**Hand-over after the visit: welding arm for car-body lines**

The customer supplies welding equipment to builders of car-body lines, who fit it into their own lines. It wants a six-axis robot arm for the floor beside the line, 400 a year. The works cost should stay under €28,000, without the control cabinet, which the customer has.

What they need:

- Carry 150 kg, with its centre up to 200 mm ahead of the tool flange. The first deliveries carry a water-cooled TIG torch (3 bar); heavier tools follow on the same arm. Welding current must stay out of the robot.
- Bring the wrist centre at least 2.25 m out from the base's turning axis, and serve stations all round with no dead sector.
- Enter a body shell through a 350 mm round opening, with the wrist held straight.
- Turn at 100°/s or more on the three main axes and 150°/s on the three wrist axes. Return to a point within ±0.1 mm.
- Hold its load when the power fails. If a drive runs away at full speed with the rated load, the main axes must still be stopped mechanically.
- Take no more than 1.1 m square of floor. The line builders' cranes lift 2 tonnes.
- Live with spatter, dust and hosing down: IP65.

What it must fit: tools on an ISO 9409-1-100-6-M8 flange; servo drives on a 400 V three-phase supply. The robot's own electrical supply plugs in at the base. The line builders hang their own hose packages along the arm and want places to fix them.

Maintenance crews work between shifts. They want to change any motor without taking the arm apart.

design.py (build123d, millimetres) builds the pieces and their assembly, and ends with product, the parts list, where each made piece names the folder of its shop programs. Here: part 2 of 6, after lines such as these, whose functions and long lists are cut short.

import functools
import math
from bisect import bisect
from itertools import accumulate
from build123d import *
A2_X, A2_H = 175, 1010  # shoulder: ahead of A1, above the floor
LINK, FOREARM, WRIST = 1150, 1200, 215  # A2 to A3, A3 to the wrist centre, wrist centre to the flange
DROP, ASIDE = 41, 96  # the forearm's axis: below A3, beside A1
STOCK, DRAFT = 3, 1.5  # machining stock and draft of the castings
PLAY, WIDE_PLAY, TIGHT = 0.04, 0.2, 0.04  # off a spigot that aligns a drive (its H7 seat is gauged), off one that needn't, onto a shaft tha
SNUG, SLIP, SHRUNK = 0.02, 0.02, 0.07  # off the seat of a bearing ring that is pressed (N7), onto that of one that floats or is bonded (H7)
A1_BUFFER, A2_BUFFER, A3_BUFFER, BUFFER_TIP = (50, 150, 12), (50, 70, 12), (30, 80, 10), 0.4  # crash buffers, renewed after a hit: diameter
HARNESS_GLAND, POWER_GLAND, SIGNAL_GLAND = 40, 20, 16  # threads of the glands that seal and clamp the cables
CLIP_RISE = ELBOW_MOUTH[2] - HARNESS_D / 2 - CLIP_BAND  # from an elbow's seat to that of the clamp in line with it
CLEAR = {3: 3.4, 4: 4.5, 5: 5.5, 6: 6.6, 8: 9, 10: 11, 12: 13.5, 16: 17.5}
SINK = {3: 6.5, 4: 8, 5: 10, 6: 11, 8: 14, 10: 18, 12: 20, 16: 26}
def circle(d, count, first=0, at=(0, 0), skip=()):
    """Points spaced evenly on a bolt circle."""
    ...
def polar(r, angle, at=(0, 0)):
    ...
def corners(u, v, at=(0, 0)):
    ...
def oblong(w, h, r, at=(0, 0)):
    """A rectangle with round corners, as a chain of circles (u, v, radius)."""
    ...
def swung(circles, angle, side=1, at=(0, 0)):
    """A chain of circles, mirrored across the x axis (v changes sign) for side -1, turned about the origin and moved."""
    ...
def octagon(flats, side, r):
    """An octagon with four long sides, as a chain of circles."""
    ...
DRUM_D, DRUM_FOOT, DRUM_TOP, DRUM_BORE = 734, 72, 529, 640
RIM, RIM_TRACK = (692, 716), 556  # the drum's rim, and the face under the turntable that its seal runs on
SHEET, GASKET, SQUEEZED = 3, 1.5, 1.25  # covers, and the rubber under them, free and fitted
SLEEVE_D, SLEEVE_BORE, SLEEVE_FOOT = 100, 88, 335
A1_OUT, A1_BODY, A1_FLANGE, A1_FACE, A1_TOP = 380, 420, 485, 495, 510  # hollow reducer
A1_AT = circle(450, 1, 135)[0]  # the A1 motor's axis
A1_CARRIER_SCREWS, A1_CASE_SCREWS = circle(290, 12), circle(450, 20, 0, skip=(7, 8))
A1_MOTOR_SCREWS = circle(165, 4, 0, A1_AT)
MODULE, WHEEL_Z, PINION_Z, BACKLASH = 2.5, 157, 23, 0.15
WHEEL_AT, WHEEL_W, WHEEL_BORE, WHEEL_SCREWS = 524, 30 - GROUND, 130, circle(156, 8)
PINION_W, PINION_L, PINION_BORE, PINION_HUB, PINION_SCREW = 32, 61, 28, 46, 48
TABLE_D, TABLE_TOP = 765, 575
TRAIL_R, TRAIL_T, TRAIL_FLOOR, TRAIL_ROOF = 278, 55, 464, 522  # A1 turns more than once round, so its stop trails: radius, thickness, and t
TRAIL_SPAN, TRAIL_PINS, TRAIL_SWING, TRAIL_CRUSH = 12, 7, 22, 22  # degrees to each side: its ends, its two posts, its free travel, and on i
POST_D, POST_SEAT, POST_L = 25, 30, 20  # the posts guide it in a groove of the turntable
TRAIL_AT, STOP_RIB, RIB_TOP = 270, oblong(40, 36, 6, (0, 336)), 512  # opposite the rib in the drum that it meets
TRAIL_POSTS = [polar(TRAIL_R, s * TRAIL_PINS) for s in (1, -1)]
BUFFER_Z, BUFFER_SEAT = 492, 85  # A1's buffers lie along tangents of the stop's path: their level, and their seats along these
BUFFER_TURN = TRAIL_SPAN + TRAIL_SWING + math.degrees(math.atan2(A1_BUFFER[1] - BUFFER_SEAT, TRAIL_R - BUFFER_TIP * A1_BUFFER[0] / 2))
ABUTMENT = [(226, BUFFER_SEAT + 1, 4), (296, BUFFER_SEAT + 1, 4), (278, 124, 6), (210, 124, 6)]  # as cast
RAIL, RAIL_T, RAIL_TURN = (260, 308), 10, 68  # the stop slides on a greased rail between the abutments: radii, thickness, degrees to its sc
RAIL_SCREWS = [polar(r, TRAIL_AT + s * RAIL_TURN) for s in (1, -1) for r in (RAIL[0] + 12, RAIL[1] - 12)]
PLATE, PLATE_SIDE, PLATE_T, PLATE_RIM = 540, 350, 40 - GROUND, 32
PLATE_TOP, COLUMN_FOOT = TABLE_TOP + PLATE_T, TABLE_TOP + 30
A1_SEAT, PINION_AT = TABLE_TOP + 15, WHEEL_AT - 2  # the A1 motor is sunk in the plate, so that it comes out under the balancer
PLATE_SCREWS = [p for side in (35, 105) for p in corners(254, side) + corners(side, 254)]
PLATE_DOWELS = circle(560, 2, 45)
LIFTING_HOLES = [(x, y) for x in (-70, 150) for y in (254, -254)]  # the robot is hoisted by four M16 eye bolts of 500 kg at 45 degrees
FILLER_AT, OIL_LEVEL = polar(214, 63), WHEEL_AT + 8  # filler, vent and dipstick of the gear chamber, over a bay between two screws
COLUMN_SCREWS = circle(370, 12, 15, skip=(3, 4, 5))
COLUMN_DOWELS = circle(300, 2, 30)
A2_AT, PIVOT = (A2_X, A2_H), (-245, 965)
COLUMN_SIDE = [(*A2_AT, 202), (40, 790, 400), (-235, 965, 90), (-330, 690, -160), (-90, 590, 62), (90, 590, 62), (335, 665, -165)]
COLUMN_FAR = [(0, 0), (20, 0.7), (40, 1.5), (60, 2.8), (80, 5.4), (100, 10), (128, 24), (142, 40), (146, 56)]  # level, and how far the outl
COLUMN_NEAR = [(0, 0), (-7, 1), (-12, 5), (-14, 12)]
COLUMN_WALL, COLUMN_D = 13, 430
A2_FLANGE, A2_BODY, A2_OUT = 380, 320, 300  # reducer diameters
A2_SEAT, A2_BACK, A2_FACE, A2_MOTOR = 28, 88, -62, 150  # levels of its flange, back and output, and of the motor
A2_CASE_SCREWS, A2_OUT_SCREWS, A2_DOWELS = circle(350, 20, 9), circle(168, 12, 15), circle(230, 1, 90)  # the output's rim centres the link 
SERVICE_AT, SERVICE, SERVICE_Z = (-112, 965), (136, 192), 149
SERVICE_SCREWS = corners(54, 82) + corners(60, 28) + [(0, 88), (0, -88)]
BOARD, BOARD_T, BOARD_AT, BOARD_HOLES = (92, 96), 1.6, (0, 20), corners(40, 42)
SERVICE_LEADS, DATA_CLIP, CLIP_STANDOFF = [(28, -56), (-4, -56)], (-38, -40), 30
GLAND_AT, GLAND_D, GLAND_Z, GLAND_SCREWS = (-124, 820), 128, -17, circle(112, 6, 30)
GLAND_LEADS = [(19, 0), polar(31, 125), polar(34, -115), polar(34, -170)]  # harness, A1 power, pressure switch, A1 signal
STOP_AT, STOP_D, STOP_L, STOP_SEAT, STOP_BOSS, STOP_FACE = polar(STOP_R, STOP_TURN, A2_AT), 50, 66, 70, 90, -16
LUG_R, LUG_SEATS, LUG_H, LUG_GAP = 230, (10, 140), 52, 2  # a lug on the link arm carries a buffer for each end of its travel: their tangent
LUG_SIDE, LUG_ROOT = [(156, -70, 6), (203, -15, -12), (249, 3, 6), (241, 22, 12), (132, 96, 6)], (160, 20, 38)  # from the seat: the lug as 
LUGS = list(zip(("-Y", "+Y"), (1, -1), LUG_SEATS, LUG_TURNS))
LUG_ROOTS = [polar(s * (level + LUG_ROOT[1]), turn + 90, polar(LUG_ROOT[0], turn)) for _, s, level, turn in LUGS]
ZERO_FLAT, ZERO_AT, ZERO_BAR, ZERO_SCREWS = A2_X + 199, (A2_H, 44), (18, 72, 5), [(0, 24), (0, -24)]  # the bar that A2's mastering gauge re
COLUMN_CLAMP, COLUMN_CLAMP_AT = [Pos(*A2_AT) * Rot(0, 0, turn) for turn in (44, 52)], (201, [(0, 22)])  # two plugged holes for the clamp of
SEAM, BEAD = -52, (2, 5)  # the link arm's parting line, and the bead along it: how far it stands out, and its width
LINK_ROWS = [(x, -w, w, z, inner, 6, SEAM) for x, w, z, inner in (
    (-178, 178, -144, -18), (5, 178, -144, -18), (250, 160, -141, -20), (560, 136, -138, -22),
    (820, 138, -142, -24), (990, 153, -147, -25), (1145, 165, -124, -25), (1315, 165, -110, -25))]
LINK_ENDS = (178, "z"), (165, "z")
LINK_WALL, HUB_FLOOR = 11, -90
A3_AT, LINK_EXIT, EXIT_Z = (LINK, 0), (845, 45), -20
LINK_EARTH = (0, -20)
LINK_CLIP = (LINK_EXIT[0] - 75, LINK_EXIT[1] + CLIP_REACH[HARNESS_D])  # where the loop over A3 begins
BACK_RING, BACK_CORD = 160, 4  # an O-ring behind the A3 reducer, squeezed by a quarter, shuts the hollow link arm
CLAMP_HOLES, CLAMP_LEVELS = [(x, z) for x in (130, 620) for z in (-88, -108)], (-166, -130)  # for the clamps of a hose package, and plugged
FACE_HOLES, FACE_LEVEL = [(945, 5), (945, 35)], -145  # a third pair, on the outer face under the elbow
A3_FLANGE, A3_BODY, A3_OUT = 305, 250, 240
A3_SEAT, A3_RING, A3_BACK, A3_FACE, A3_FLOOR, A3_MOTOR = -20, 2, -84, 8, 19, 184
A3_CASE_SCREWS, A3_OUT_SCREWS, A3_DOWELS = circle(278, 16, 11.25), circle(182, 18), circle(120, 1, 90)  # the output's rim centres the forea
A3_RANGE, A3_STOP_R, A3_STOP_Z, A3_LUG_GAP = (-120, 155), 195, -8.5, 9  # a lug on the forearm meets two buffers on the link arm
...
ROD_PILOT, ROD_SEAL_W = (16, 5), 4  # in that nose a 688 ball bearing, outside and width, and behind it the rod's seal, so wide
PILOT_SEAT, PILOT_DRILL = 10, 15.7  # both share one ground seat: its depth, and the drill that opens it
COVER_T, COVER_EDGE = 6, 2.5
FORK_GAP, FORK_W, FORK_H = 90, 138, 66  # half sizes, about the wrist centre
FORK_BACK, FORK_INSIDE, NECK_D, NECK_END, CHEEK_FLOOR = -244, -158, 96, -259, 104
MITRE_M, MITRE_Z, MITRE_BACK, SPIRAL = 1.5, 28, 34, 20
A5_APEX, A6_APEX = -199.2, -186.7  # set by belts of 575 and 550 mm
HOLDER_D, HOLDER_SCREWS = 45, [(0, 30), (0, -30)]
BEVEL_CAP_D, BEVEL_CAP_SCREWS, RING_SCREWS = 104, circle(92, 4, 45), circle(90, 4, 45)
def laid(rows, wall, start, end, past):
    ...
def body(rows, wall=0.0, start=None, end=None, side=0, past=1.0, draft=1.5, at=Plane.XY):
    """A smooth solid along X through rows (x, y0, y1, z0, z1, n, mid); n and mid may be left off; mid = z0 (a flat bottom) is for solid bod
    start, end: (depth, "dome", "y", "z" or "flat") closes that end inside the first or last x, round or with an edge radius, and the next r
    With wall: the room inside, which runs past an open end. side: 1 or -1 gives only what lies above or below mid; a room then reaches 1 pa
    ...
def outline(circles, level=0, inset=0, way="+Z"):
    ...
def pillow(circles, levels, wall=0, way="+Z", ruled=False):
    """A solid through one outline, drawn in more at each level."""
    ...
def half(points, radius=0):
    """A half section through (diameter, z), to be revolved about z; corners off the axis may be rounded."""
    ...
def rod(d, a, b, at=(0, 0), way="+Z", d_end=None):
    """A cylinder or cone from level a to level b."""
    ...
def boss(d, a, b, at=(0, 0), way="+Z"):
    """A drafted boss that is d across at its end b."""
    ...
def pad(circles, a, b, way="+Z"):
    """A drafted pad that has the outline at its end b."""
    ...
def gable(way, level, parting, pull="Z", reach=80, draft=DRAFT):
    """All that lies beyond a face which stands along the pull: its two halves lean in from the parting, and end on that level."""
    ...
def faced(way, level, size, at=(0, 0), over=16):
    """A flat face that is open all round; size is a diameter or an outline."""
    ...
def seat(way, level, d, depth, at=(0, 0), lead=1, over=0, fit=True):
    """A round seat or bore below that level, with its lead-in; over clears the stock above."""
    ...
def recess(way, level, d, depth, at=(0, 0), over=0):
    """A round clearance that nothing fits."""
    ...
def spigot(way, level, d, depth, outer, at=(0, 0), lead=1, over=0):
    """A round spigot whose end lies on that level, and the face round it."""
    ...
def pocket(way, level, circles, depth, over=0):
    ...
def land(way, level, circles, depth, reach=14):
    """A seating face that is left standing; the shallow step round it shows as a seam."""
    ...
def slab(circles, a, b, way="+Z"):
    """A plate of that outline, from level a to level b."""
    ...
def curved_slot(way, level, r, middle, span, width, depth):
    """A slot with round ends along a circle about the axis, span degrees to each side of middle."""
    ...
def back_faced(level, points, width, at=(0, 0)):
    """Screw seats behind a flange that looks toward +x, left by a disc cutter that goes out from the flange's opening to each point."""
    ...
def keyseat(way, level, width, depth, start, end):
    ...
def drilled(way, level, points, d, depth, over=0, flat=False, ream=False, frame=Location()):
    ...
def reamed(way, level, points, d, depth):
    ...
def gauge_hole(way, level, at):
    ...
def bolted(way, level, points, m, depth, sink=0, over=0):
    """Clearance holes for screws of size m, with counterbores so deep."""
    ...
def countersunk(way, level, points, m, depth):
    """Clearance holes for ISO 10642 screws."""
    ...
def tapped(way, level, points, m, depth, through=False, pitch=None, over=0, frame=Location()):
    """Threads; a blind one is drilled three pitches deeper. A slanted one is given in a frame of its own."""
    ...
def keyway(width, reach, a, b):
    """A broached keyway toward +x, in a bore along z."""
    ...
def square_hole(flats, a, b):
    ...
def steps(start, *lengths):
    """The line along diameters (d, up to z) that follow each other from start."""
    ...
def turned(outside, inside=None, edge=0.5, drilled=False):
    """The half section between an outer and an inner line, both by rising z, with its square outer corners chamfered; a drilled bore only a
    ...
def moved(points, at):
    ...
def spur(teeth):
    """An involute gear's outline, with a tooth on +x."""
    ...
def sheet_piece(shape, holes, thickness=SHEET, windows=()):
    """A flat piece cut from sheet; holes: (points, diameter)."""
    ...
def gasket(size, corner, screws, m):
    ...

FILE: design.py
def turntable_casting():
    top = TABLE_TOP + STOCK
    with BuildPart() as casting:
        revolve(half([(402, top), (690, top), (694, TABLE_TOP - 3), (TABLE_D - 20, TABLE_TOP - 6), (TABLE_D, TABLE_TOP - 16), (TABLE_D - 2, DRUM_TOP + 5), (TABLE_D - 26, DRUM_TOP + 5),
                      (TABLE_D - 29, RIM_TRACK - STOCK), (640, RIM_TRACK - STOCK), (610, TABLE_TOP - 34), (500, TABLE_TOP - 34), (492, A1_FACE - STOCK), (404, A1_FACE - STOCK), (398, TABLE_TOP - 16)], 2), Axis.Z)
        add(boss(96, TABLE_TOP - 30, A1_TOP - 8, A1_AT) - rod(430, A1_FACE, TABLE_TOP))  # closes the gear chamber round the pinion
        roof = half([(480, TRAIL_ROOF), (612, TRAIL_ROOF), (616, TABLE_TOP - 26), (480, TABLE_TOP - 26)], 2)  # over the trailing stop
        add(Solid.revolve(roof, 2 * RAIL_TURN, Axis.Z).rotate(Axis.Z, TRAIL_AT - RAIL_TURN))
        for s in (1, -1):
            add(pad(swung(ABUTMENT, TRAIL_AT + s * BUFFER_TURN, s), TABLE_TOP - 24, TRAIL_FLOOR - STOCK))
    return casting.part


def make_turntable():
    with BuildPart() as table:
        add(turntable_casting())
        recess("-Z", A1_FACE, 500, 0, over=36)
        seat("-Z", A1_FACE, A1_BODY, 17)
        spigot("-Z", RIM_TRACK - STOCK, 680, STOCK, 728, lead=0)
        for way, s in (("-Y", 1), ("+Y", -1)):
            turn = TRAIL_AT + s * BUFFER_TURN
            faced("-Z", TRAIL_FLOOR, swung(oblong(110, 64, 10, (260, BUFFER_SEAT + 22)), turn, s), over=6)
            pocket("-Z", TRAIL_ROOF - 1, swung(oblong(80, 30, 10, (TRAIL_R + 5, BUFFER_SEAT - 15)), turn, s), 0, 62)
            tapped(way, s * BUFFER_SEAT, [(TRAIL_R, BUFFER_Z)], A1_BUFFER[2], 20, frame=Rot(0, 0, turn))
        curved_slot("-Z", TRAIL_ROOF, TRAIL_R, TRAIL_AT, TRAIL_PINS + TRAIL_SWING + TRAIL_CRUSH, POST_D + 0.5, TRAIL_FLOOR + TRAIL_T + POST_L + 0.5 - TRAIL_ROOF)
        tapped("-Z", TRAIL_FLOOR, RAIL_SCREWS, 8, 14)
        gauge_hole("-X", -TABLE_D / 2, (0, 547))
        faced("+Z", TABLE_TOP, 720)
        recess("+Z", TABLE_TOP, 410, 64)  # gear chamber
        recess("+Z", TABLE_TOP, 72, 58, A1_AT)
        recess("+Z", TABLE_TOP, 28, 60, FILLER_AT)
        bolted("+Z", TABLE_TOP, A1_CASE_SCREWS, 16, TABLE_TOP - A1_FACE, 24)
        tapped("+Z", TABLE_TOP, PLATE_SCREWS, 12, 23)
        reamed("+Z", TABLE_TOP, PLATE_DOWELS, 16, 18)
    return table.part


def make_trailing_stop():
    """Near each end of A1's travel the drum's rib pushes it along under the turntable, until its other end meets a buffer."""
    corner = lambda r, s: (*polar(r, s * (TRAIL_SPAN - math.degrees(math.asin(6 / r)))), 6)
    with BuildPart() as stop:
        slab([corner(265, -1), corner(334, -1), corner(334, 1), corner(265, 1)], 0, TRAIL_T)
        for at in TRAIL_POSTS:
            seat("+Z", TRAIL_T, POST_D, POST_SEAT, at)
    return stop.part


def make_stop_rail():
    with BuildPart() as rail:
        with BuildSketch():
            SlotArc(Edge.make_three_point_arc(*(polar(sum(RAIL) / 2, TRAIL_AT + s * RAIL_TURN) for s in (-1, 0, 1))), RAIL[1] - RAIL[0])
            with Locations(RAIL_SCREWS):
                Circle(CLEAR[8] / 2, mode=Mode.SUBTRACT)
        extrude(amount=RAIL_T)
    return rail.part


def make_stop_post():
    with BuildPart() as post:
        revolve(turned(steps(-POST_SEAT, (POST_D + SHRUNK, POST_L)), edge=1), Axis.Z)
    return post.part


def make_a1_wheel():
    with BuildPart() as wheel:
        extrude(spur(WHEEL_Z), WHEEL_W, dir=(0, 0, 1))
        recess("+Z", WHEEL_W, 356, 16)
        seat("+Z", WHEEL_W - 16, WHEEL_BORE, WHEEL_W - 16, lead=0)
        bolted("+Z", WHEEL_W - 16, WHEEL_SCREWS, 8, WHEEL_W - 16)
    return wheel.part


def make_a1_pinion():
    with BuildPart() as pinion:
        revolve(turned(steps(0, (MODULE * (PINION_Z + 2), PINION_W), (PINION_HUB, PINION_L)), steps(0, (PINION_BORE, PINION_L))), Axis.Z)
        add(rod(70, 0, PINION_W) - Solid.extrude(spur(PINION_Z), (0, 0, PINION_W)), mode=Mode.SUBTRACT)
        keyway(8, 17.3, 0, PINION_L)
        tapped("-X", -PINION_HUB / 2, [(0, PINION_SCREW)], 8, 10, True)
    return pinion.part


def make_column_plate():
    floor, motor = COLUMN_FOOT - TABLE_TOP, A1_SEAT - TABLE_TOP
    with BuildPart() as plate:
        slab(octagon(PLATE, PLATE_SIDE, 10), 0, PLATE_T)
        reamed("-Z", 0, PLATE_DOWELS, 16, 18)
        pocket("+Z", PLATE_T, octagon(PLATE - 2 * PLATE_RIM, PLATE_SIDE - 26, 12), PLATE_T - floor)
        recess("+Z", PLATE_T, 194, PLATE_T - floor, A1_AT)
        pocket("+Z", floor, [(*p, 18) for p in circle(156, 4, 0, A1_AT)], floor - motor)
        pocket("+Z", PLATE_T, oblong(70, 100, 12, (A1_AT[0], PLATE / 2 - 30)), PLATE_T - motor)  # the pinion's way out, and the pocket's drain
        seat("+Z", motor, 130, 5, A1_AT)  # IEC flange 165
        recess("+Z", motor - 5, 70, motor - 5, A1_AT)
        seat("+Z", floor, 120, 13)
        recess("+Z", floor - 13, SLEEVE_D + 4, floor - 13)
        bolted("+Z", PLATE_T, PLATE_SCREWS, 12, PLATE_T, 13)
        bolted("+Z", floor, COLUMN_SCREWS, 16, floor)
        tapped("+Z", PLATE_T, LIFTING_HOLES, 16, 28)
        tapped("+Z", motor, A1_MOTOR_SCREWS, 10, motor, True)
        tapped("+Z", floor, [FILLER_AT], 16, floor, True, 1.5)
        reamed("+Z", floor, COLUMN_DOWELS, 16, 18)
    return plate.part


# ================================================================ column and axis 2
def on_foot(points):
    """Points of the column plate, seen from the column."""
    return [(x, -y) for x, y in points]


@functools.cache
def column_pattern():
    rim = COLUMN_D + 2 * STOCK
    foot = Solid.revolve(half([(0, 585), (rim, 585), (rim, 638), (300, 662), (250, 722), (170, 765), (0, 780)], 8), 360, Axis.Z).rotate(Axis.X, -90)
    with BuildPart() as pattern:
        add(pillow(COLUMN_SIDE, COLUMN_FAR))
        add(pillow(COLUMN_SIDE, COLUMN_NEAR))
        add(foot)
        add(boss(CONE_D + 8, 60, A2_MOTOR + STOCK, A2_AT))
        add(pad(oblong(*SERVICE, 20, SERVICE_AT), 100, SERVICE_Z + STOCK))
        add(boss(GLAND_D, -5, GLAND_Z - STOCK, GLAND_AT))
        add(boss(STOP_BOSS, -5, STOP_FACE - STOCK, STOP_AT))
        add([rod(128, -5, PIVOT_FACE - STOCK, PIVOT, d_end=78), boss(PIN_D + 2 * STOCK, PIVOT_FACE, PIVOT_END - STOCK, PIVOT)])
        add(gable("-Y", COLUMN_FOOT - 1.8, 0, reach=COLUMN_D / 2, draft=1.1), mode=Mode.SUBTRACT)
    return pattern.part


@functools.cache
def column_cores():
    with BuildPart() as room:
        add(pillow(COLUMN_SIDE, [(0, 5), (5, 0), (55, 2), (96, 10), (120, 24), (132, 40)], COLUMN_WALL, ruled=True))
        add([rod(398, -20, 160, A2_AT), Solid.make_box(700, 160, 200, Plane((-350, 500, -20))), rod(STOP_BOSS, -20, STOP_FACE + STOP_SEAT + 10, STOP_AT)], mode=Mode.SUBTRACT)
        add(rod(220, -20, 18, PIVOT), mode=Mode.SUBTRACT)  # a thick wall takes the balancer's 9 kN m
        add(Solid.make_box(300, 500, 200, Plane((A2_X + 30, 600, -20))), mode=Mode.SUBTRACT)
        add(Solid.revolve(half([(0, 545), (236, 545), (250, 560), (250, 648), (212, 710), (140, 748), (0, 760)], 8), 360, Axis.Z).rotate(Axis.X, -90))
        add(rod(88, 24, PIVOT_FACE + 24, PIVOT, d_end=44))
        add(pad(oblong(SERVICE[0] - 38, SERVICE[1] - 38, 14, SERVICE_AT), 100, 195))
        add(boss(GLAND_D - 36, 20, -60, GLAND_AT))
    with BuildPart() as barrel, Locations(A2_AT):
        add(Solid.revolve(half([(0, -60), (A2_FLANGE - 14, -60), (A2_FLANGE - 8, -14), (A2_FLANGE - 8, A2_SEAT - STOCK), (A2_BODY - 8, A2_SEAT - STOCK), (A2_BODY - 8, 62), (A2_BODY + 8, 70),
                                (A2_BODY + 8, 96), (270, 122), (CONE_PILOT - 8, 122), (CONE_PILOT - 8, 156), (CONE_PILOT - 14, 200), (0, 200)], 2), 360, Axis.Z))
    with BuildPart() as socket, Locations(STOP_AT):  # the stop pin's seat is cored, or its boss would freeze last
        add(Solid.revolve(half([(0, -60), (STOP_D - 16, -60), (STOP_D - 12, STOP_FACE), (STOP_D - 14, STOP_FACE + STOP_SEAT - 6), (0, STOP_FACE + STOP_SEAT - 6)], 3), 360, Axis.Z))
    return room.part, barrel.part, socket.part


def journal(way, end, length, at):
    """A journal of the balancer, with the thread for its retainer."""
    faced(way, end, PIN_D + 14, at, 6)
    spigot(way, end, PIN_D - PLAY, length, 92, at)
    tapped(way, end, [at], 12, 24)


def make_column():
    with BuildPart() as column:
        add(column_pattern())
        add(column_cores(), mode=Mode.SUBTRACT)
        faced("-Y", COLUMN_FOOT, COLUMN_D + 30)
        spigot("-Y", COLUMN_FOOT, COLUMN_D, 40, COLUMN_D + 44, lead=0)
        for at in on_foot(circle(COLUMN_D + 14, 12, 0, skip=(0, 4, 5, 6, 7, 11))):  # scallops between the screws
            recess("-Y", COLUMN_FOOT, 60, 52, at)
        pocket("-Y", COLUMN_FOOT, [(*p, 18) for p in circle(160, 4, 0, on_foot([A1_AT])[0])], 64)  # room for the A1 motor
        tapped("-Y", COLUMN_FOOT, on_foot(COLUMN_SCREWS), 16, 28)
        reamed("-Y", COLUMN_FOOT, on_foot(COLUMN_DOWELS), 16, 18)
        recess("-Z", A2_SEAT, A2_FLANGE + 2, 0, A2_AT, 46)
        seat("-Z", A2_SEAT, A2_BODY, 42, A2_AT)
        tapped("-Z", A2_SEAT, moved(A2_CASE_SCREWS, A2_AT), 12, 26)
        journal("-Z", PIVOT_END, PIVOT_FACE - PIVOT_END, PIVOT)
        recess("-Z", GLAND_Z, GLAND_D + 6, 0, GLAND_AT, 10)
        tapped("-Z", GLAND_Z, moved(GLAND_SCREWS, GLAND_AT), 5, 10)
        recess("-Z", STOP_FACE, STOP_BOSS + 6, 0, STOP_AT, 6)
        seat("-Z", STOP_FACE, STOP_D, STOP_SEAT, STOP_AT)
        recess("+Z", A2_MOTOR, CONE_D + 16, 0, A2_AT, 6)
        seat("+Z", A2_MOTOR, CONE_PILOT, 29, A2_AT)
        tapped("+Z", A2_MOTOR, moved(CONE_SCREWS, A2_AT), 8, 18)
        pocket("+Z", SERVICE_Z, oblong(SERVICE[0] + 6, SERVICE[1] + 6, 22, SERVICE_AT), 0, 6)
        tapped("+Z", SERVICE_Z, moved(SERVICE_SCREWS, SERVICE_AT), 5, 10)
        pocket("+X", ZERO_FLAT, oblong(ZERO_BAR[0] + 4, ZERO_BAR[1] + 4, 5, ZERO_AT), 0, 5)
        tapped("+X", ZERO_FLAT, moved(ZERO_SCREWS, ZERO_AT), 4, 6.5)
        gauge_hole("+X", ZERO_FLAT, ZERO_AT)
        for frame in COLUMN_CLAMP:
            tapped("+X", *COLUMN_CLAMP_AT, 8, 10.5, True, over=1, frame=frame)
    return column.part


def make_stop_pin():
    with BuildPart() as pin:
        revolve(turned(steps(-STOP_SEAT, (STOP_D + SHRUNK, STOP_L)), edge=1), Axis.Z)
    return pin.part


def make_service_cover():
    holes = [(SERVICE_SCREWS + [DATA_CLIP], CLEAR[5]), (moved(BOARD_HOLES, BOARD_AT), CLEAR[3]), (SERVICE_LEADS[:1], POWER_GLAND + 0.4), (SERVICE_LEADS[1:], SIGNAL_GLAND + 0.4)]
    return sheet_piece(oblong(*SERVICE, 20), holes)


def make_gland_plate():
    return sheet_piece(GLAND_D, [(GLAND_SCREWS, CLEAR[5]), (GLAND_LEADS[:1], HARNESS_GLAND + 0.4), (GLAND_LEADS[1:2], POWER_GLAND + 0.4), (GLAND_LEADS[2:], SIGNAL_GLAND + 0.4)])


def make_service_gasket():
    return gasket(SERVICE, 20, SERVICE_SCREWS, 5)


def make_gland_gasket():
    return sheet_piece(GLAND_D, [(GLAND_SCREWS, CLEAR[5]), ([(0, 0)], GLAND_D - 32)], GASKET)


def make_zero_bar():
    width, length, thickness = ZERO_BAR
    return sheet_piece(oblong(width, length, 4), [(ZERO_SCREWS, CLEAR[4]), ([(0, 0)], 8)], thickness)


def make_resolver_board():
    return sheet_piece(oblong(*BOARD, 3), [(BOARD_HOLES, 3.2)], BOARD_T)


@functools.cache
def link_arm_pattern():
    first, last, (proud, width) = LINK_ROWS[1], LINK_ROWS[-2], BEAD
    waist = [row for row in laid(LINK_ROWS, 0, *LINK_ENDS, 1) if first[0] + 20 < row[0] < last[0] - 20]
    with BuildPart() as pattern:
        add(body(LINK_ROWS, 0, *LINK_ENDS))
        with BuildSketch(Plane.XY.offset(SEAM - width / 2)):
            with BuildLine():
                side = Spline([(row[0], row[2] + proud) for row in (first, *waist, last)], tangents=[(1, 0), (1, 0)])
                ThreePointArc(side @ 0, (LINK_ROWS[0][0] - proud, 0), (first[0], -first[2] - proud))
                ThreePointArc(side @ 1, (LINK_ROWS[-1][0] + proud, 0), (last[0], -last[2] - proud))
                mirror(side, Plane.XZ)
            make_face()
        extrude(amount=width)
        add(boss(A3_FLANGE + 4, SEAM + 8, A3_SEAT + STOCK, A3_AT))
        for _, s, level, turn in LUGS:
            for end in (SEAM + LUG_H / 2, SEAM - LUG_H / 2):
                add(pad(swung([(u, level + v, r) for u, v, r in LUG_SIDE], turn, s), SEAM, end))
        add(pad([(u, v, r + 2) for u, v, r in A3_BLOCK], -34, A3_BLOCK_LEVELS[1] + STOCK))
        add([boss(54, -34, EXIT_Z + STOCK, LINK_EXIT), boss(18, -34, EXIT_Z + CLIP_RISE + STOCK, LINK_CLIP)])
    return pattern.part


@functools.cache
def link_arm_core():
    with BuildPart() as core:
        add(body(LINK_ROWS, LINK_WALL, *LINK_ENDS))
        add([rod(A2_OUT + 46, -78, 0), rod(CRANK_D + 4, -160, -77), rod(A3_FLANGE + 3, -100, 0, A3_AT), Solid.make_box(300, 400, 200, Plane((LINK - 90, -200, -180)))], mode=Mode.SUBTRACT)
        add([rod(150, -44, 0, (LINK - A3_STOP_R, 0), d_end=260)] + [rod(2 * LUG_ROOT[2], -95, 0, at) for at in LUG_ROOTS], mode=Mode.SUBTRACT)
        add(Solid.revolve(half([(0, HUB_FLOOR - STOCK), (192, HUB_FLOOR - STOCK), (192, -146), (186, -190), (0, -190)], 3), 360, Axis.Z))
        extrude(outline(oblong(70, 31, 10, (0, -112.5)), 60, way="+X"), 160, dir=(1, 0, 0))  # the harness's way
        extrude(outline(oblong(110, 22, 8, (0, -75)), 950, way="+X"), 110, dir=(1, 0, 0))  # carries the A3 core
        with Locations(A3_AT):
            add(Solid.revolve(half([(0, -170), (142, -170), (150, -150), (146, A3_BACK + 2), (186, A3_BACK + 2), (194, A3_BACK - 5), (A3_BODY + 8, A3_BACK - 5), (A3_BODY + 8, -56), (A3_BODY - 8, -48), (A3_BODY - 8, -15), (A3_BODY - 14, 30), (0, 30)], 2), 360, Axis.Z))
    return core.part


def link_hub_core():
    return Solid.revolve(half([(0, A2_FACE + STOCK), (A2_OUT - 10, A2_FACE + STOCK), (A2_OUT - 6, -16), (A2_OUT - 12, 20), (0, 20)], 3), 360, Axis.Z)


def under_crank(points):
    """Points of the crank disc, seen from the link arm."""
    return [polar(math.hypot(x, y), CRANK_TURN - 90 - math.degrees(math.atan2(y, x))) for x, y in points]


def make_link_arm():
    with BuildPart() as link:
        add(link_arm_pattern())
        add([link_arm_core(), link_hub_core()], mode=Mode.SUBTRACT)
        recess("+Z", A2_FACE + 12, A2_OUT + 6, 0, over=36)
        seat("+Z", A2_FACE + 12, A2_OUT, 12)
        faced("+Z", A3_SEAT, A3_FLANGE + 16, A3_AT, 6)
        seat("+Z", A3_SEAT, A3_BODY, 36, A3_AT)
        recess("+Z", A3_BACK - 1, 200, 0, A3_AT, 4)
        recess("+Z", A3_BACK - 1, BACK_RING + 2 * BACK_CORD, 0.75 * BACK_CORD - 1, A3_AT)
        tapped("+Z", A3_SEAT, moved(A3_CASE_SCREWS, A3_AT), 10, 22)
        reamed("+Z", A2_FACE, A2_DOWELS, 20, 20)
        recess("+Z", EXIT_Z, 58, 0, LINK_EXIT, 6)
        tapped("+Z", EXIT_Z, [LINK_EXIT], HARNESS_GLAND, 18, True, 1.5)
        recess("+Z", EXIT_Z + CLIP_RISE, 24, 0, LINK_CLIP, 6)
        tapped("+Z", EXIT_Z + CLIP_RISE, [LINK_CLIP], 5, 11)
        faced("+Z", A3_BLOCK_LEVELS[1], [(u, v, r + 6) for u, v, r in A3_BLOCK], over=6)
        land("+Z", A3_BLOCK_LEVELS[1], A3_BLOCK, A3_BLOCK_LEVELS[1] - A3_BLOCK_LEVELS[0], 8)
        for way, s in (("-Y", 1), ("+Y", -1)):
            tapped(way, s * A3_BUFFER[1], [(A3_STOP_R, A3_STOP_Z)], A3_BUFFER[2], 17, frame=Pos(*A3_AT) * Rot(0, 0, s * A3_STOP_TURN))
        for way, s, level, turn in LUGS:
            pocket("+Z", SEAM + LUG_H / 2, swung(oblong(76, 24, 11, (LUG_R + 2, level - 12)), turn, s), LUG_H + 1, 1)
            tapped(way, s * level, [(LUG_R, SEAM)], A2_BUFFER[2], 18, frame=Rot(0, 0, turn))
        gauge_hole("-Y", LINK_ROWS[0][1] - 1, (0, SEAM - 12))
        gauge_hole("+X", LINK_ROWS[-1][0] + 1, (0, SEAM - 12))
        seat("-Z", CRANK_SEAT, CRANK_D, 0, lead=0, over=14)
        recess("-Z", CRANK_SEAT, 200, HUB_FLOOR - CRANK_SEAT)
        bolted("-Z", HUB_FLOOR, A2_OUT_SCREWS, 16, A2_FACE - HUB_FLOOR)
        tapped("-Z", HUB_FLOOR, [LINK_EARTH], 6, 12)
        tapped("-Z", CRANK_SEAT, under_crank(CRANK_SCREWS), 10, 20)
        reamed("-Z", CRANK_SEAT, under_crank(CRANK_DOWELS), 16, 18)
        tapped("-Y", CLAMP_LEVELS[0], CLAMP_HOLES[:2], 8, 14, True, over=10)
        tapped("-Y", CLAMP_LEVELS[1], CLAMP_HOLES[2:], 8, 14, True, over=10)
        tapped("-Z", FACE_LEVEL, FACE_HOLES, 8, 12, True, over=3)
    return link.part


def crank_disc_casting():
    thickness, top = CRANK_SEAT - CRANK_FACE, CRANK_HUB + STOCK
    with BuildPart() as casting:
        revolve(half([(0, CRANK_PARTING - 2), (104, CRANK_PARTING - 2), (110, -STOCK), (CRANK_D + 7, -STOCK), (CRANK_D + 8, CRANK_PARTING),
                      (CRANK_D + 6, thickness), (80, thickness), (72, top), (0, top)], 2), Axis.Z)
        add([boss(68, 10, CRANK_SEAT - PIN_FACE + STOCK, (CRANK_R, 0)), boss(PIN_D + 2 * STOCK, 40, CRANK_SEAT - PIN_END + STOCK, (CRANK_R, 0))])
    return casting.part


def make_crank_disc():
    thickness = CRANK_SEAT - CRANK_FACE
    with BuildPart() as disc:
        add(crank_disc_casting())
        journal("+Z", CRANK_SEAT - PIN_END, PIN_FACE - PIN_END, (CRANK_R, 0))
        recess("+Z", CRANK_HUB, 80, 0, over=6)
        tapped("+Z", CRANK_HUB, [(0, 0)], HARNESS_GLAND, 13, True, 1.5)
        bolted("+Z", thickness, CRANK_SCREWS, 10, thickness + STOCK, 8, 1)
        faced("-Z", 0, CRANK_D + 20)
        spigot("-Z", 0, CRANK_D - WIDE_PLAY, 12, CRANK_D + 20)
        recess("-Z", CRANK_PARTING - 2, 56, CRANK_HUB - CRANK_PARTING - 11, over=1)  # room for the harness to turn off
        recess("-Z", CRANK_PARTING - 2, 78, 10, over=1)
        reamed("-Z", 0, CRANK_DOWELS, 16, 17)
    return disc.part


def make_pin_retainer():
    return sheet_piece(58, [([(0, 0)], CLEAR[12])], 5)

def make_manifold():
    length, height, width = MANIFOLD
    with BuildPart() as block:
        slab(oblong(length, width, 6, (MANIFOLD_AT, 0)), 0, height, "+Y")
        tapped("+Y", height, ACCUMULATORS, 20, 15.5, pitch=1.5)
        bolted("+Y", height, MANIFOLD_SCREWS, 8, height, 9)
        drilled("+Y", height - 20, ACCUMULATORS, 8, 7)  # oil ways
        drilled("-Y", 0, [(MANIFOLD_PORT, 0)], PORT_RING, PORT_DEPTH, flat=True)
        drilled("-Y", PORT_DEPTH, [(MANIFOLD_PORT, 0)], 8, 9.5)
        tapped("-X", MANIFOLD_AT - length / 2, [(10, 0)], 14, 15, pitch=1.5)
        drilled("-X", MANIFOLD_AT - length / 2, [(10, 0)], 12.5, 122)
        tapped("+X", MANIFOLD_AT + length / 2, [(10, 0)], 14, 15, pitch=1.5)
        drilled("+X", MANIFOLD_AT + length / 2, [(10, 0)], 12.5, 150)
    return block.part


# ================================================================ the motors of A2 and A3
def motor_cone_pattern():
    low, top = -15 - STOCK, CONE_TOP + 2 + STOCK
    with BuildPart() as pattern:
        revolve(half([(0, low), (CONE_PILOT + 6, low), (CONE_PILOT + 8, -STOCK), (CONE_D - 17, -STOCK), (CONE_D - 16, CONE_PARTING - 2), (CONE_D, CONE_PARTING - 2), (CONE_D - 1, CONE_FLANGE),
                      (270, CONE_FLANGE), (204, CONE_TOP), (196, top), (0, top)], 2), Axis.Z)
    return pattern.part


def motor_cone_core():
    return Solid.revolve(half([(0, -50), (STATOR_D - 14, -50), (STATOR_D - 8, -18), (STATOR_D - 12, 43), (35, 43), (33, 95), (0, 95)], 2), 360, Axis.Z)


def make_motor_cone():
    with BuildPart() as cone:
        add(motor_cone_pattern())
        add(motor_cone_core(), mode=Mode.SUBTRACT)
        faced("-Z", -15, CONE_PILOT + 20, over=6)
        spigot("-Z", -15, CONE_PILOT - PLAY, 15, CONE_D + 12)
        seat("-Z", -15, STATOR_D + 0.05, 15 + STACK[1])
        recess("-Z", STACK[1], STATOR_D - 4, 46 - STACK[1])
        spigot("-Z", 46, 128, STACK[1] + HEADS + AIR - 46, STATOR_D - 4, lead=0)  # air round the end winding
        seat("-Z", 46, 47 + SLIP, 12, lead=0.5)
        tapped("-Z", -15, SHIELD_SCREWS, 5, 13)
        faced("+Z", CONE_TOP + 2, 220, over=6)
        spigot("+Z", CONE_TOP + 2, 96 - PLAY, 2, 216, lead=0.5)
        recess("+Z", CONE_TOP + 2, 41, 2.5)
        bolted("+Z", CONE_FLANGE, CONE_SCREWS, 8, CONE_FLANGE, 7, 3)
        tapped("+Z", CONE_TOP + 2, BRAKE_SCREWS, 5, 14, True)
        tapped("+Z", CONE_TOP, CAN_SCREWS, 5, 12, True)
        tapped("+Z", CONE_TOP, [POWER_AT], 20, 11, pitch=1.5)
        drilled("+Z", CONE_TOP + 2, [(0, CONE_WAY)], 5, 14)  # for the leads of brake and thermistor
    return cone.part


def make_motor_shield():
    with BuildPart() as shield:
        revolve(turned(steps(-24, (CONE_PILOT - 2, -15), (STATOR_D, -12.5), (62, -1.5)), steps(-24, (40, -17), (34, -16), (40, -15), (47 + SLIP, -1.5))), Axis.Z)
        countersunk("-Z", -24, SHIELD_SCREWS, 5, 9)
    return shield.part


def make_rotor_hub():
    with BuildPart() as hub:
        revolve(turned(steps(STACK[0], (ROTOR_BORE - 0.04, STACK[1]), (ROTOR_BORE + 8, HUB_END)), steps(STACK[0], (96, 12), (30, HUB_END))), Axis.Z)
    return hub.part


def motor_shaft(length):
    with BuildPart() as shaft:
        revolve(turned(steps(-length, (DRIVE_D - 0.02, -27), (25.01, SPRING_ROOM - 3), (29, 12), (30 + SHRUNK, HUB_END), (33, 46), (25.01, BRAKE_DISC - SHIM), (22 + TIGHT, 100), (17 - 0.03, 120))), Axis.Z)
        keyseat("+X", DRIVE_D / 2, 8, 4, (0, -length + 7), (0, -length + 27))
        keyseat("+X", (22 + TIGHT) / 2, 6, 3.52, (0, BRAKE_KEY - 5), (0, BRAKE_KEY + 5))
    return shaft.part


def make_a2_shaft():
    return motor_shaft(A2_SHAFT)


def make_a3_shaft():
    return motor_shaft(A3_SHAFT)


def make_motor_can():
    with BuildPart() as can:
        revolve(turned([(132, CONE_TOP), (132, 65), (104, 65), (104, 103), (96, 107), (74, 107), (74, 128), (66, 132), (0, 132)],
                       steps(CONE_TOP, (96, 101), (52.05, 120), (44, 128)) + [(0, 128)]), Axis.Z)
        bolted("+Z", 65, CAN_SCREWS, 5, 7)
        recess("-Y", CAN_FLAT, 19, 0, (0, SIGNAL_AT), 2)
        drilled("-Z", 101, [(0, CAN_WAY)], 4, 13)
        tapped("-Y", CAN_FLAT, [(0, SIGNAL_AT)], 12, 14.5, True, 1)
    return can.part


# ================================================================ forearm
@functools.cache
def arm_housing_pattern():
    with BuildPart() as pattern:
        add(body(ARM_ROWS))
        add(body(CREST_ROWS))
        add(boss(CONE_D + 4, ASIDE + 12, A3_MOTOR + STOCK))
        add(boss(A3_FLANGE - 8, ASIDE - 12, A3_FACE - 4 - STOCK))
        add(pillow(oblong(BOX[0] + 4, BOX[1] + 4, 10, BOX_AT), [(100, -3), (BOX_Y + 8, 0)], way="+Y", ruled=True) - gable("+Y", BOX_Y + 2, ASIDE, reach=52))
        add(rod(44, 55, EYE_Y + 8, EYE_AT, "+Y", 34) - gable("+Y", EYE_Y + 2, ASIDE, reach=20))
        for (x, z), r, level in ((ARM_ENTRY, 28, ENTRY_Y), (REAR_CLIP, 9, ENTRY_Y - CLIP_RISE)):  # the harness's pads run on to the parting
            add(pillow([(x, z, r), (x, ASIDE, r + 1.5)], [(-130, -3), (level - 8, 0)], way="+Y", ruled=True) - gable("-Y", level - 2, ASIDE, reach=ASIDE - z + r))
        add(pad(swung(A3_LUG, A3_LUG_TURN), 46, A3_LUG_END))
        add([gable("-X", REAR - STOCK, ASIDE), gable("+X", SEAM_1 + STOCK, ASIDE)], mode=Mode.SUBTRACT)
    return pattern.part


@functools.cache
def arm_housing_core():
    with BuildPart() as core:
        add(body(ARM_ROWS, ARM_WALL))
        solid = [Solid.make_box(60, 400, 300, Plane((REAR - 39, -200, -50))), Solid.make_box(60, 400, 300, Plane((SEAM_1 - 24, -200, -50))), rod(360, A3_MOTOR - 24, 200), rod(ARM_FLOOR_D + 160, -10, ARM_FLOOR, d_end=ARM_FLOOR_D),
                 rod(44, EYE_Y - 34, 120, EYE_AT, "+Y"), Solid.make_box(130, 60, 130, Plane((REAR, BOX_Y - 36, ASIDE - 65)))]
        add(solid + [boss(18, 20, CLIP_Z + STOCK, at) for at in HARNESS_CLIPS], mode=Mode.SUBTRACT)
        add(rod(200, -10, ARM_FLOOR, polar(A3_STOP_R - 10, A3_LUG_TURN), d_end=110), mode=Mode.SUBTRACT)  # and on under the stop lug
        add([rod(27, SEAM_1 - 24, SEAM_1 - 110, at, "+X", 25) for at in moved(TUBE_SCREWS, ARM_AXIS)])  # room for the seam's washers
        add(rod(CONE_PILOT - 8, 150, 230, d_end=CONE_PILOT - 12))
        add([rod(116, REAR + 30, REAR - 60, ARM_AXIS, "+X"), rod(116, SEAM_1 - 40, SEAM_1 + 60, ARM_AXIS, "+X")])
    return core.part


def make_arm_housing():
    with BuildPart() as housing:
        add(arm_housing_pattern())
        add(arm_housing_core(), mode=Mode.SUBTRACT)
        faced("-Z", A3_FACE - 4, A3_FLANGE + 10, over=6)
        seat("-Z", A3_FACE - 4, A3_OUT, 4)
        recess("-Z", A3_FACE, 40, ARM_FLOOR - A3_FACE + 2)
        bolted("-Z", A3_FACE, A3_OUT_SCREWS, 12, ARM_FLOOR - A3_FACE + 2)
        reamed("-Z", A3_FACE, A3_DOWELS, 12, 15)
        faced("+Z", A3_MOTOR, CONE_D + 20, over=6)
        seat("+Z", A3_MOTOR, CONE_PILOT, 26)
        tapped("+Z", A3_MOTOR, CONE_SCREWS, 8, 17)
        drilled("+Z", ARM_FLOOR + 1, A3_OUT_SCREWS, 25, ARM_FLOOR + 1 - A3_FLOOR, flat=True)
        drilled("+Z", CLIP_Z + 4, HARNESS_CLIPS, 20, 4, flat=True)
        tapped("+Z", CLIP_Z, HARNESS_CLIPS, 5, 11)
        faced("-X", REAR, oblong(320, 200, 4, (-14, ASIDE)))
        pocket("-X", REAR, oblong(178, SQUARE + 8, 12, ARM_AXIS), 22)
        tapped("-X", REAR, REAR_SCREWS, 8, 12)
        reamed("-X", REAR, REAR_DOWELS, 8, 11)
        faced("+X", SEAM_1, oblong(240, 200, 4, ARM_AXIS))
        pocket("+X", SEAM_1, oblong(SQUARE + 10, SQUARE + 6, 20, ARM_AXIS), 26)
        pocket("+X", SEAM_1, oblong(48, 48, 10, (60 - DROP, ASIDE)), 26)  # lets the A4 motor's plugs through
        bolted("+X", SEAM_1, moved(TUBE_SCREWS, ARM_AXIS), 12, 25)
        reamed("+X", SEAM_1, moved(TUBE_DOWELS, ARM_AXIS), 8, 11)
        back_faced(SEAM_1 - TUBE_FLANGE, corners(59, 47, ARM_AXIS), 6, ARM_AXIS)
        pocket("+Y", BOX_Y, oblong(BOX[0] + 14, BOX[1] + 14, 12, BOX_AT), 0, 12)
        pocket("+Y", BOX_Y, oblong(26, 64, 12, BOX_AT), 37)
        tapped("+Y", BOX_Y, moved(BOX_SCREWS, BOX_AT), 5, 13)
        tapped("+Y", BOX_Y, moved(STRIP_SCREWS, BOX_AT), 4, 10)
        faced("+Y", EYE_Y, 44, EYE_AT, 8)
        tapped("+Y", EYE_Y, [EYE_AT], 12, 23)
        gauge_hole("+Y", CREST_ROWS[2][2] + 0.1, (0, ASIDE))
        tapped("+Y", *HOUSING_CLAMP, 8, 9, over=4)
        pocket("-Y", ENTRY_Y, oblong(76, 120, 12, (ARM_ENTRY[0], ASIDE - 20)), 0, 6)
        pocket("-Y", ENTRY_Y - CLIP_RISE, oblong(36, 76, 12, (REAR_CLIP[0], ASIDE - 18)), 0, 6)
        tapped("-Y", ENTRY_Y - CLIP_RISE, [REAR_CLIP], 5, 11)
        tapped("-Y", ENTRY_Y, [ARM_ENTRY], HARNESS_GLAND, 26, True, 1.5)
    return housing.part


def make_rear_cover():
    at = lambda points: moved(points, (DROP, -ASIDE))
    with BuildPart() as cover:
        slab(oblong(264, 148, 46, (26, 0)), 0, REAR_T)
        seat("+Z", REAR_T, MOTOR_PILOT, REAR_T, lead=0.5)
        bolted("+Z", REAR_T, at(REAR_SCREWS), 8, REAR_T)
        reamed("+Z", REAR_T, at(REAR_DOWELS), 8, REAR_T)
        tapped("+Z", REAR_T, TIES, 8, REAR_T, True)
        tapped("+Z", REAR_T, CAP_SCREWS, 5, REAR_T, True)
    return cover.part


def make_rear_cap():
    with BuildPart() as cap:
        revolve(turned([*steps(-REAR_T - 2, (MOTOR_PILOT - PLAY, 0), (148, 11)), (140, 16), (60, 16), (60, 54), (0, 54)], steps(-REAR_T - 2, (50, 46)) + [(0, 46)], 1), Axis.Z)
        tapped("+Z", 54, [(0, 0)], 16, 8, True, 1.5)
        bolted("+Z", 16, CAP_SCREWS, 5, 16, 5.5)
        keyseat("-Z", -REAR_T - 2, 10, 22, (20, 0), (28.5, 0))  # takes the lead to the resolver's stator, clear of its rotor
        keyseat("-Z", -REAR_T - 2, 10, 4, (28.5, 0), (MOTOR_PILOT / 2, 0))  # and on to the thermistor
    return cap.part


def make_junction_box():
    length, width, height = BOX
    with BuildPart() as box:
        slab(BOX_OUTLINE, 0, height)
        chamfer(box.edges().group_by(Axis.Z)[-1], COVER_EDGE)
        pocket("-Z", 0, oblong(length - 10, width - 30, 6), height - 4)
        pocket("-Z", 0, oblong(length - 30, width - 8, 6), height - 4)
        bolted("+Z", height, BOX_SCREWS, 5, height, 6)
        tapped("-X", -length / 2, [BOX_REAR_GLAND], 16, 5, True, 1.5)
        tapped("-Y", -width / 2, BOX_GLANDS, 16, 4, True, 1.5)
    return box.part


def make_box_gasket():
    return sheet_piece(BOX_OUTLINE, [(BOX_SCREWS, CLEAR[5])], GASKET, [oblong(BOX[0] - 12, BOX[1] - 10, 24)])


@functools.cache
def arm_tube_pattern():
    return body(TUBE_ROWS).fuse(boss(44, -80, TUBE_PAD, TUBE_PLUG)).cut(gable("-X", SEAM_1 - STOCK, 0), gable("+X", SEAM_2 + STOCK, 0, reach=66))


@functools.cache
def arm_tube_core():
    inner = [(418, -94, 97, -86, 86, 4, 0), (560, -84, 87, -78, 78, 4, 0), (738, -70, 72, -67, 67, 5, 0)]
    return body(inner, 8, start=(20, "flat"), end=(20, "flat")).fuse(rod(WRIST_BODY - 8, SEAM_1 - 70, 450, way="+X"), rod(TORQUE_D + 8, 700, SEAM_2 + 70, way="+X"))


def make_arm_tube():
    with BuildPart() as tube:
        add(arm_tube_pattern())
        add(arm_tube_core(), mode=Mode.SUBTRACT)
        faced("-X", SEAM_1, oblong(240, 200, 4))
        land("-X", SEAM_1, oblong(192, 175, 44, (1, 0)), SEAM_GAP)
        recess("-X", SEAM_1, WRIST_FLANGE + 1, 16)
        seat("-X", SEAM_1 + 16, WRIST_BODY, A4_L - 14)
        tapped("-X", SEAM_1 + 16, WRIST_CASE_SCREWS, 6, 18)
        tapped("-X", SEAM_1, TUBE_SCREWS, 12, 35)
        reamed("-X", SEAM_1, TUBE_DOWELS, 8, 11)
        faced("+X", SEAM_2, oblong(170, 170, 4))
        land("+X", SEAM_2, oblong(130, 124, 34, (1, 0)), SEAM_GAP)
        seat("+X", SEAM_2, 100, 6)
        recess("+X", SEAM_2 - 6, TORQUE_D + 12, NOSE_FLANGE)
        back_faced(SEAM_2 - NOSE_FLANGE, corners(26, 26), 8)
        bolted("+X", SEAM_2, NOSE_SCREWS, 8, NOSE_FLANGE + 2)
        recess("-Z", TUBE_PAD + 2, 28, 0, TUBE_PLUG, 3)
        tapped("-Z", TUBE_PAD + 2, [TUBE_PLUG], 16, 14, True, 1.5)
        tapped("+Y", *TUBE_CLAMP, 8, 12, over=4)
    return tube.part


@functools.cache
def arm_nose_pattern():
    return body(NOSE_ROWS).cut(gable("-X", SEAM_2 - 5 - STOCK, 0, reach=66), gable("+X", NOSE_END + STOCK, 0, reach=56))


def arm_nose_core():
    return rod(TORQUE_D + 8, SEAM_2 - 70, NOSE_END + 60, way="+X")


def make_arm_nose():
    with BuildPart() as nose:
        add(arm_nose_pattern())
        add(arm_nose_core(), mode=Mode.SUBTRACT)
        faced("-X", SEAM_2 - 5, oblong(170, 170, 4))
        spigot("-X", SEAM_2 - 5, 100 - PLAY, 5, 186)
        tapped("-X", SEAM_2, NOSE_SCREWS, 8, 24)
        faced("+X", NOSE_END, oblong(150, 150, 4))
        seat("+X", NOSE_END, 100 - SNUG, 32)
        gauge_hole("-Y", -60.5, (890, 0))
    return nose.part


def make_wrist_motor_housing():
    with BuildPart() as housing:
        slab(MOTOR_OUTLINE, -2, HOUSING_L)
        seat("+Z", HOUSING_L, SMALL_STATOR + 0.05, HOUSING_L - SMALL_STACK[0])
        recess("+Z", SMALL_STACK[0], SMALL_STATOR - 4, SMALL_STACK[0] - 9)
        spigot("+Z", 9, 60, 9 - SMALL_STACK[0] + SMALL_HEADS + AIR, SMALL_STATOR - 4, lead=0)  # air round the end winding
        seat("+Z", 9, 47 + SLIP, 8 + SPRING_ROOM, lead=0.5)
        recess("+Z", 1 - SPRING_ROOM, 40, 3 - SPRING_ROOM)
        bolted("+Z", HOUSING_L, TIES, 8, HOUSING_L + 2)
        spigot("-Z", -2, MOTOR_PILOT - PLAY, 2, 164, lead=0.5)
        drilled("-Z", 0, TIES, SINK[8], 5.5, flat=True)
        tapped("+X", SQUARE / 2, [(0, POWER_PORT)], 12, 6, True, 1)
    return housing.part


def make_wrist_motor_shield():
    with BuildPart() as shield:
        slab(MOTOR_OUTLINE, HOUSING_L - 3, MOTOR_L)
        spigot("-Z", HOUSING_L - 3, SMALL_STATOR, 3, 164, lead=0.5)
        seat("-Z", HOUSING_L - 3, 47 + SLIP, 8, lead=0.5)
        recess("-Z", 79, 43, 3)
        seat("+Z", MOTOR_L, MOTOR_PILOT, 17, lead=0.5)
        keyseat("+Z", MOTOR_L, 8, SHIELD_SLOT, (32, 0), (SHIELD_WAY - 0.5, 0))
        drilled("+Z", MOTOR_L - SHIELD_SLOT, [(SHIELD_WAY, 0)], 5, MOTOR_L - SHIELD_SLOT - HOUSING_L + 3)
        tapped("+X", SQUARE / 2, [(0, SIGNAL_PORT)], 12, 8, pitch=1)
        bolted("+Z", MOTOR_L, TIES, 8, MOTOR_L - HOUSING_L)
        bolted("+Z", MOTOR_L, SMALL_BRAKE_SCREWS, 4, MOTOR_L - HOUSING_L + 3, 12)
    return shield.part


def rotor_shaft_side(*front):
    return steps(*front, (35.01, 8), (39, 14), (SMALL_ROTOR + 6, SMALL_STACK[0]), (SMALL_ROTOR - 0.03, SMALL_STACK[1]), (47, SMALL_DISC - SHIM), (37 + SHRUNK, 72), (35.01, 79), (30 - 0.03, 95))


def make_a4_rotor_shaft():
    start = -ADAPTER_T - 32
    with BuildPart() as shaft:
        revolve(turned(rotor_shaft_side(start, (32 - 0.02, 0)), steps(start, (23, 95))), Axis.Z)
        keyseat("+X", 16, 5, 2.8, (0, start + 5), (0, start + 20))
    return shaft.part


def squared_rotor_shaft(flats, bore, funnel):
    """The funnel leads the drive shaft's square in."""
    with BuildPart() as shaft:
        revolve(turned(rotor_shaft_side(0), [(flats + 2 * funnel, 0), *steps(funnel, (flats, 24), (bore, 95))], drilled=True), Axis.Z)
        square_hole(flats + 0.05, 0, 24)
    return shaft.part


def make_a5_rotor_shaft():
    return squared_rotor_shaft(TUBE_SQUARE, 24.5, 3.5)


def make_a6_rotor_shaft():
    return squared_rotor_shaft(ROD_SQUARE, 16, 1.8)


def make_motor_adapter():
    with BuildPart() as adapter:
        slab(MOTOR_OUTLINE, 0, ADAPTER_T + 3)
        seat("-Z", 0, MOTOR_PILOT, 3, lead=0.5)
        recess("-Z", 3, 44, ADAPTER_T)
        bolted("-Z", 0, ADAPTER_SCREWS, 6, ADAPTER_T + 3, 6.5)
        spigot("+Z", ADAPTER_T + 3, 96 - PLAY, 3, 164, lead=0.5)
        tapped("+Z", ADAPTER_T, TIES, 8, ADAPTER_T, True)
    return adapter.part


def make_torque_tube():
    length = TORQUE_TO - TORQUE_FROM
    side = [(TORQUE_D - WIDE_PLAY, 0), (TORQUE_D - WIDE_PLAY, 40), (TORQUE_D - 1, 42), (TORQUE_D - 1, length - 40), (TORQUE_D + SNUG, length - 40), (TORQUE_D + SNUG, length)]
    with BuildPart() as tube:
        revolve(turned(side, steps(0, (42 - SNUG, 13), (TORQUE_BORE, length)), 1), Axis.Z)
        for way, level in (("-Z", 0), ("+Z", length)):
            tapped(way, level, FORK_SCREWS, 10, 27)
            reamed(way, level, FORK_DOWELS, 8, 11)
    return tube.part


A5_MOTOR_AT, A6_MOTOR_AT = REAR + 2 * MOTOR_L, REAR + MOTOR_L  # their front faces
MITRE_L = 20
DRIVE_TUBE_L = round(FOREARM + A5_APEX - MITRE_BACK + MITRE_L - 1 - A5_MOTOR_AT + 24) + TUBE_NOSE
DRIVE_ROD_L = round(FOREARM + A6_APEX + MITRE_BACK + 9 - A6_MOTOR_AT + 24)


def drive_shaft(d, bore, flats, length, key_at, key_width, key_depth):
    """A ground shaft along z with a square at its rear end and a keyseat in front."""
    with BuildPart() as shaft:
        add(rod(d, 0, length))
        if bore:
            add(rod(bore, 0, length), mode=Mode.SUBTRACT)
        for way in ("+X", "+Y", "-X", "-Y"):
            pocket(way, flats / 2 * int(way[0] + "1"), oblong(d + 24, SQUARE_L + 12, 8, (0, SQUARE_L / 2 - 6)), 0, d / 2)
        keyseat("+X", d / 2, key_width, key_depth, *((0, length - key_at + s * (14 - key_width) / 2) for s in (-1, 1)))
    return shaft.part


def make_drive_tube():
    with BuildPart() as tube:
        add(drive_shaft(DRIVE_TUBE - 0.02, DRIVE_TUBE_BORE, TUBE_SQUARE, DRIVE_TUBE_L, TUBE_KEY, 4, 2))
        seat("+Z", DRIVE_TUBE_L, ROD_PILOT[0] + SLIP, PILOT_SEAT, lead=0.5)
        floor = DRIVE_TUBE_L - PILOT_SEAT
        add(rod(PILOT_DRILL, floor, floor - 0.5, d_end=DRIVE_TUBE_BORE), mode=Mode.SUBTRACT)  # the drill's point leads the steadies into the bore
    return tube.part


def make_drive_rod():
    return drive_shaft(DRIVE_ROD - 0.02, 0, ROD_SQUARE, DRIVE_ROD_L, 18, 3, 1.8)


# ================================================================ wrist
@functools.cache
def fork_pattern():
    out, inner, tip = FORK_W + STOCK, FORK_GAP - STOCK, 110
    right = [(FORK_BACK + 40, -66, 40), (FORK_BACK + 22, -out + 14, 14), (tip, -out + 12, 12), (tip, -inner - 12, 12), (FORK_INSIDE + 34, -inner + 34, -34)]
    plan = [(x, z, r) for x, z, r in right] + [(x, -z, r) for x, z, r in right[::-1]]
    with BuildPart() as pattern:
        for s in (1, -1):
            add(pillow(plan, [(0, 0), (s * 52, 1.4), (s * 61, 4.5), (s * FORK_H, 10)], way="+Y", ruled=True))
        extrude(outline([(0, 0, FORK_H - 1.5), (-400, 0, FORK_H + 9)], -200), 400, dir=(0, 0, 1), mode=Mode.INTERSECT)
        add(rod(NECK_D + 2 * STOCK, FORK_BACK + 10, NECK_END - 6, way="+X") - gable("-X", NECK_END - 2, 0, "Y", 51))
        add(rod(BEVEL_CAP_D, FORK_INSIDE - 10, FORK_INSIDE + 6, way="+X") - gable("+X", FORK_INSIDE + 2, 0, "Y", BEVEL_CAP_D / 2))  # the bevel cap's seat
    return pattern.part


def fork_core():
    with BuildPart() as core:
        add([rod(70, -232, -100, way="+X"), rod(28, -220, -300, way="+X")])
        for s, apex in ((1, A5_APEX), (-1, A6_APEX)):
            add([rod(HOLDER_D - 7, 0, s * FORK_W, (apex, 0)), rod(64, s * 47, s * 86, (-202, 0))])
            add(pillow([(0, 0, 45), (-187, 0, 34)], [(s * (CHEEK_FLOOR + STOCK), 0), (s * (FORK_W + 30), 0)], ruled=True))
        add([gable("+Z", FORK_W + 25, 0, "Y", 45), gable("-Z", -FORK_W - 25, 0, "Y", 45)], mode=Mode.SUBTRACT)
    return core.part
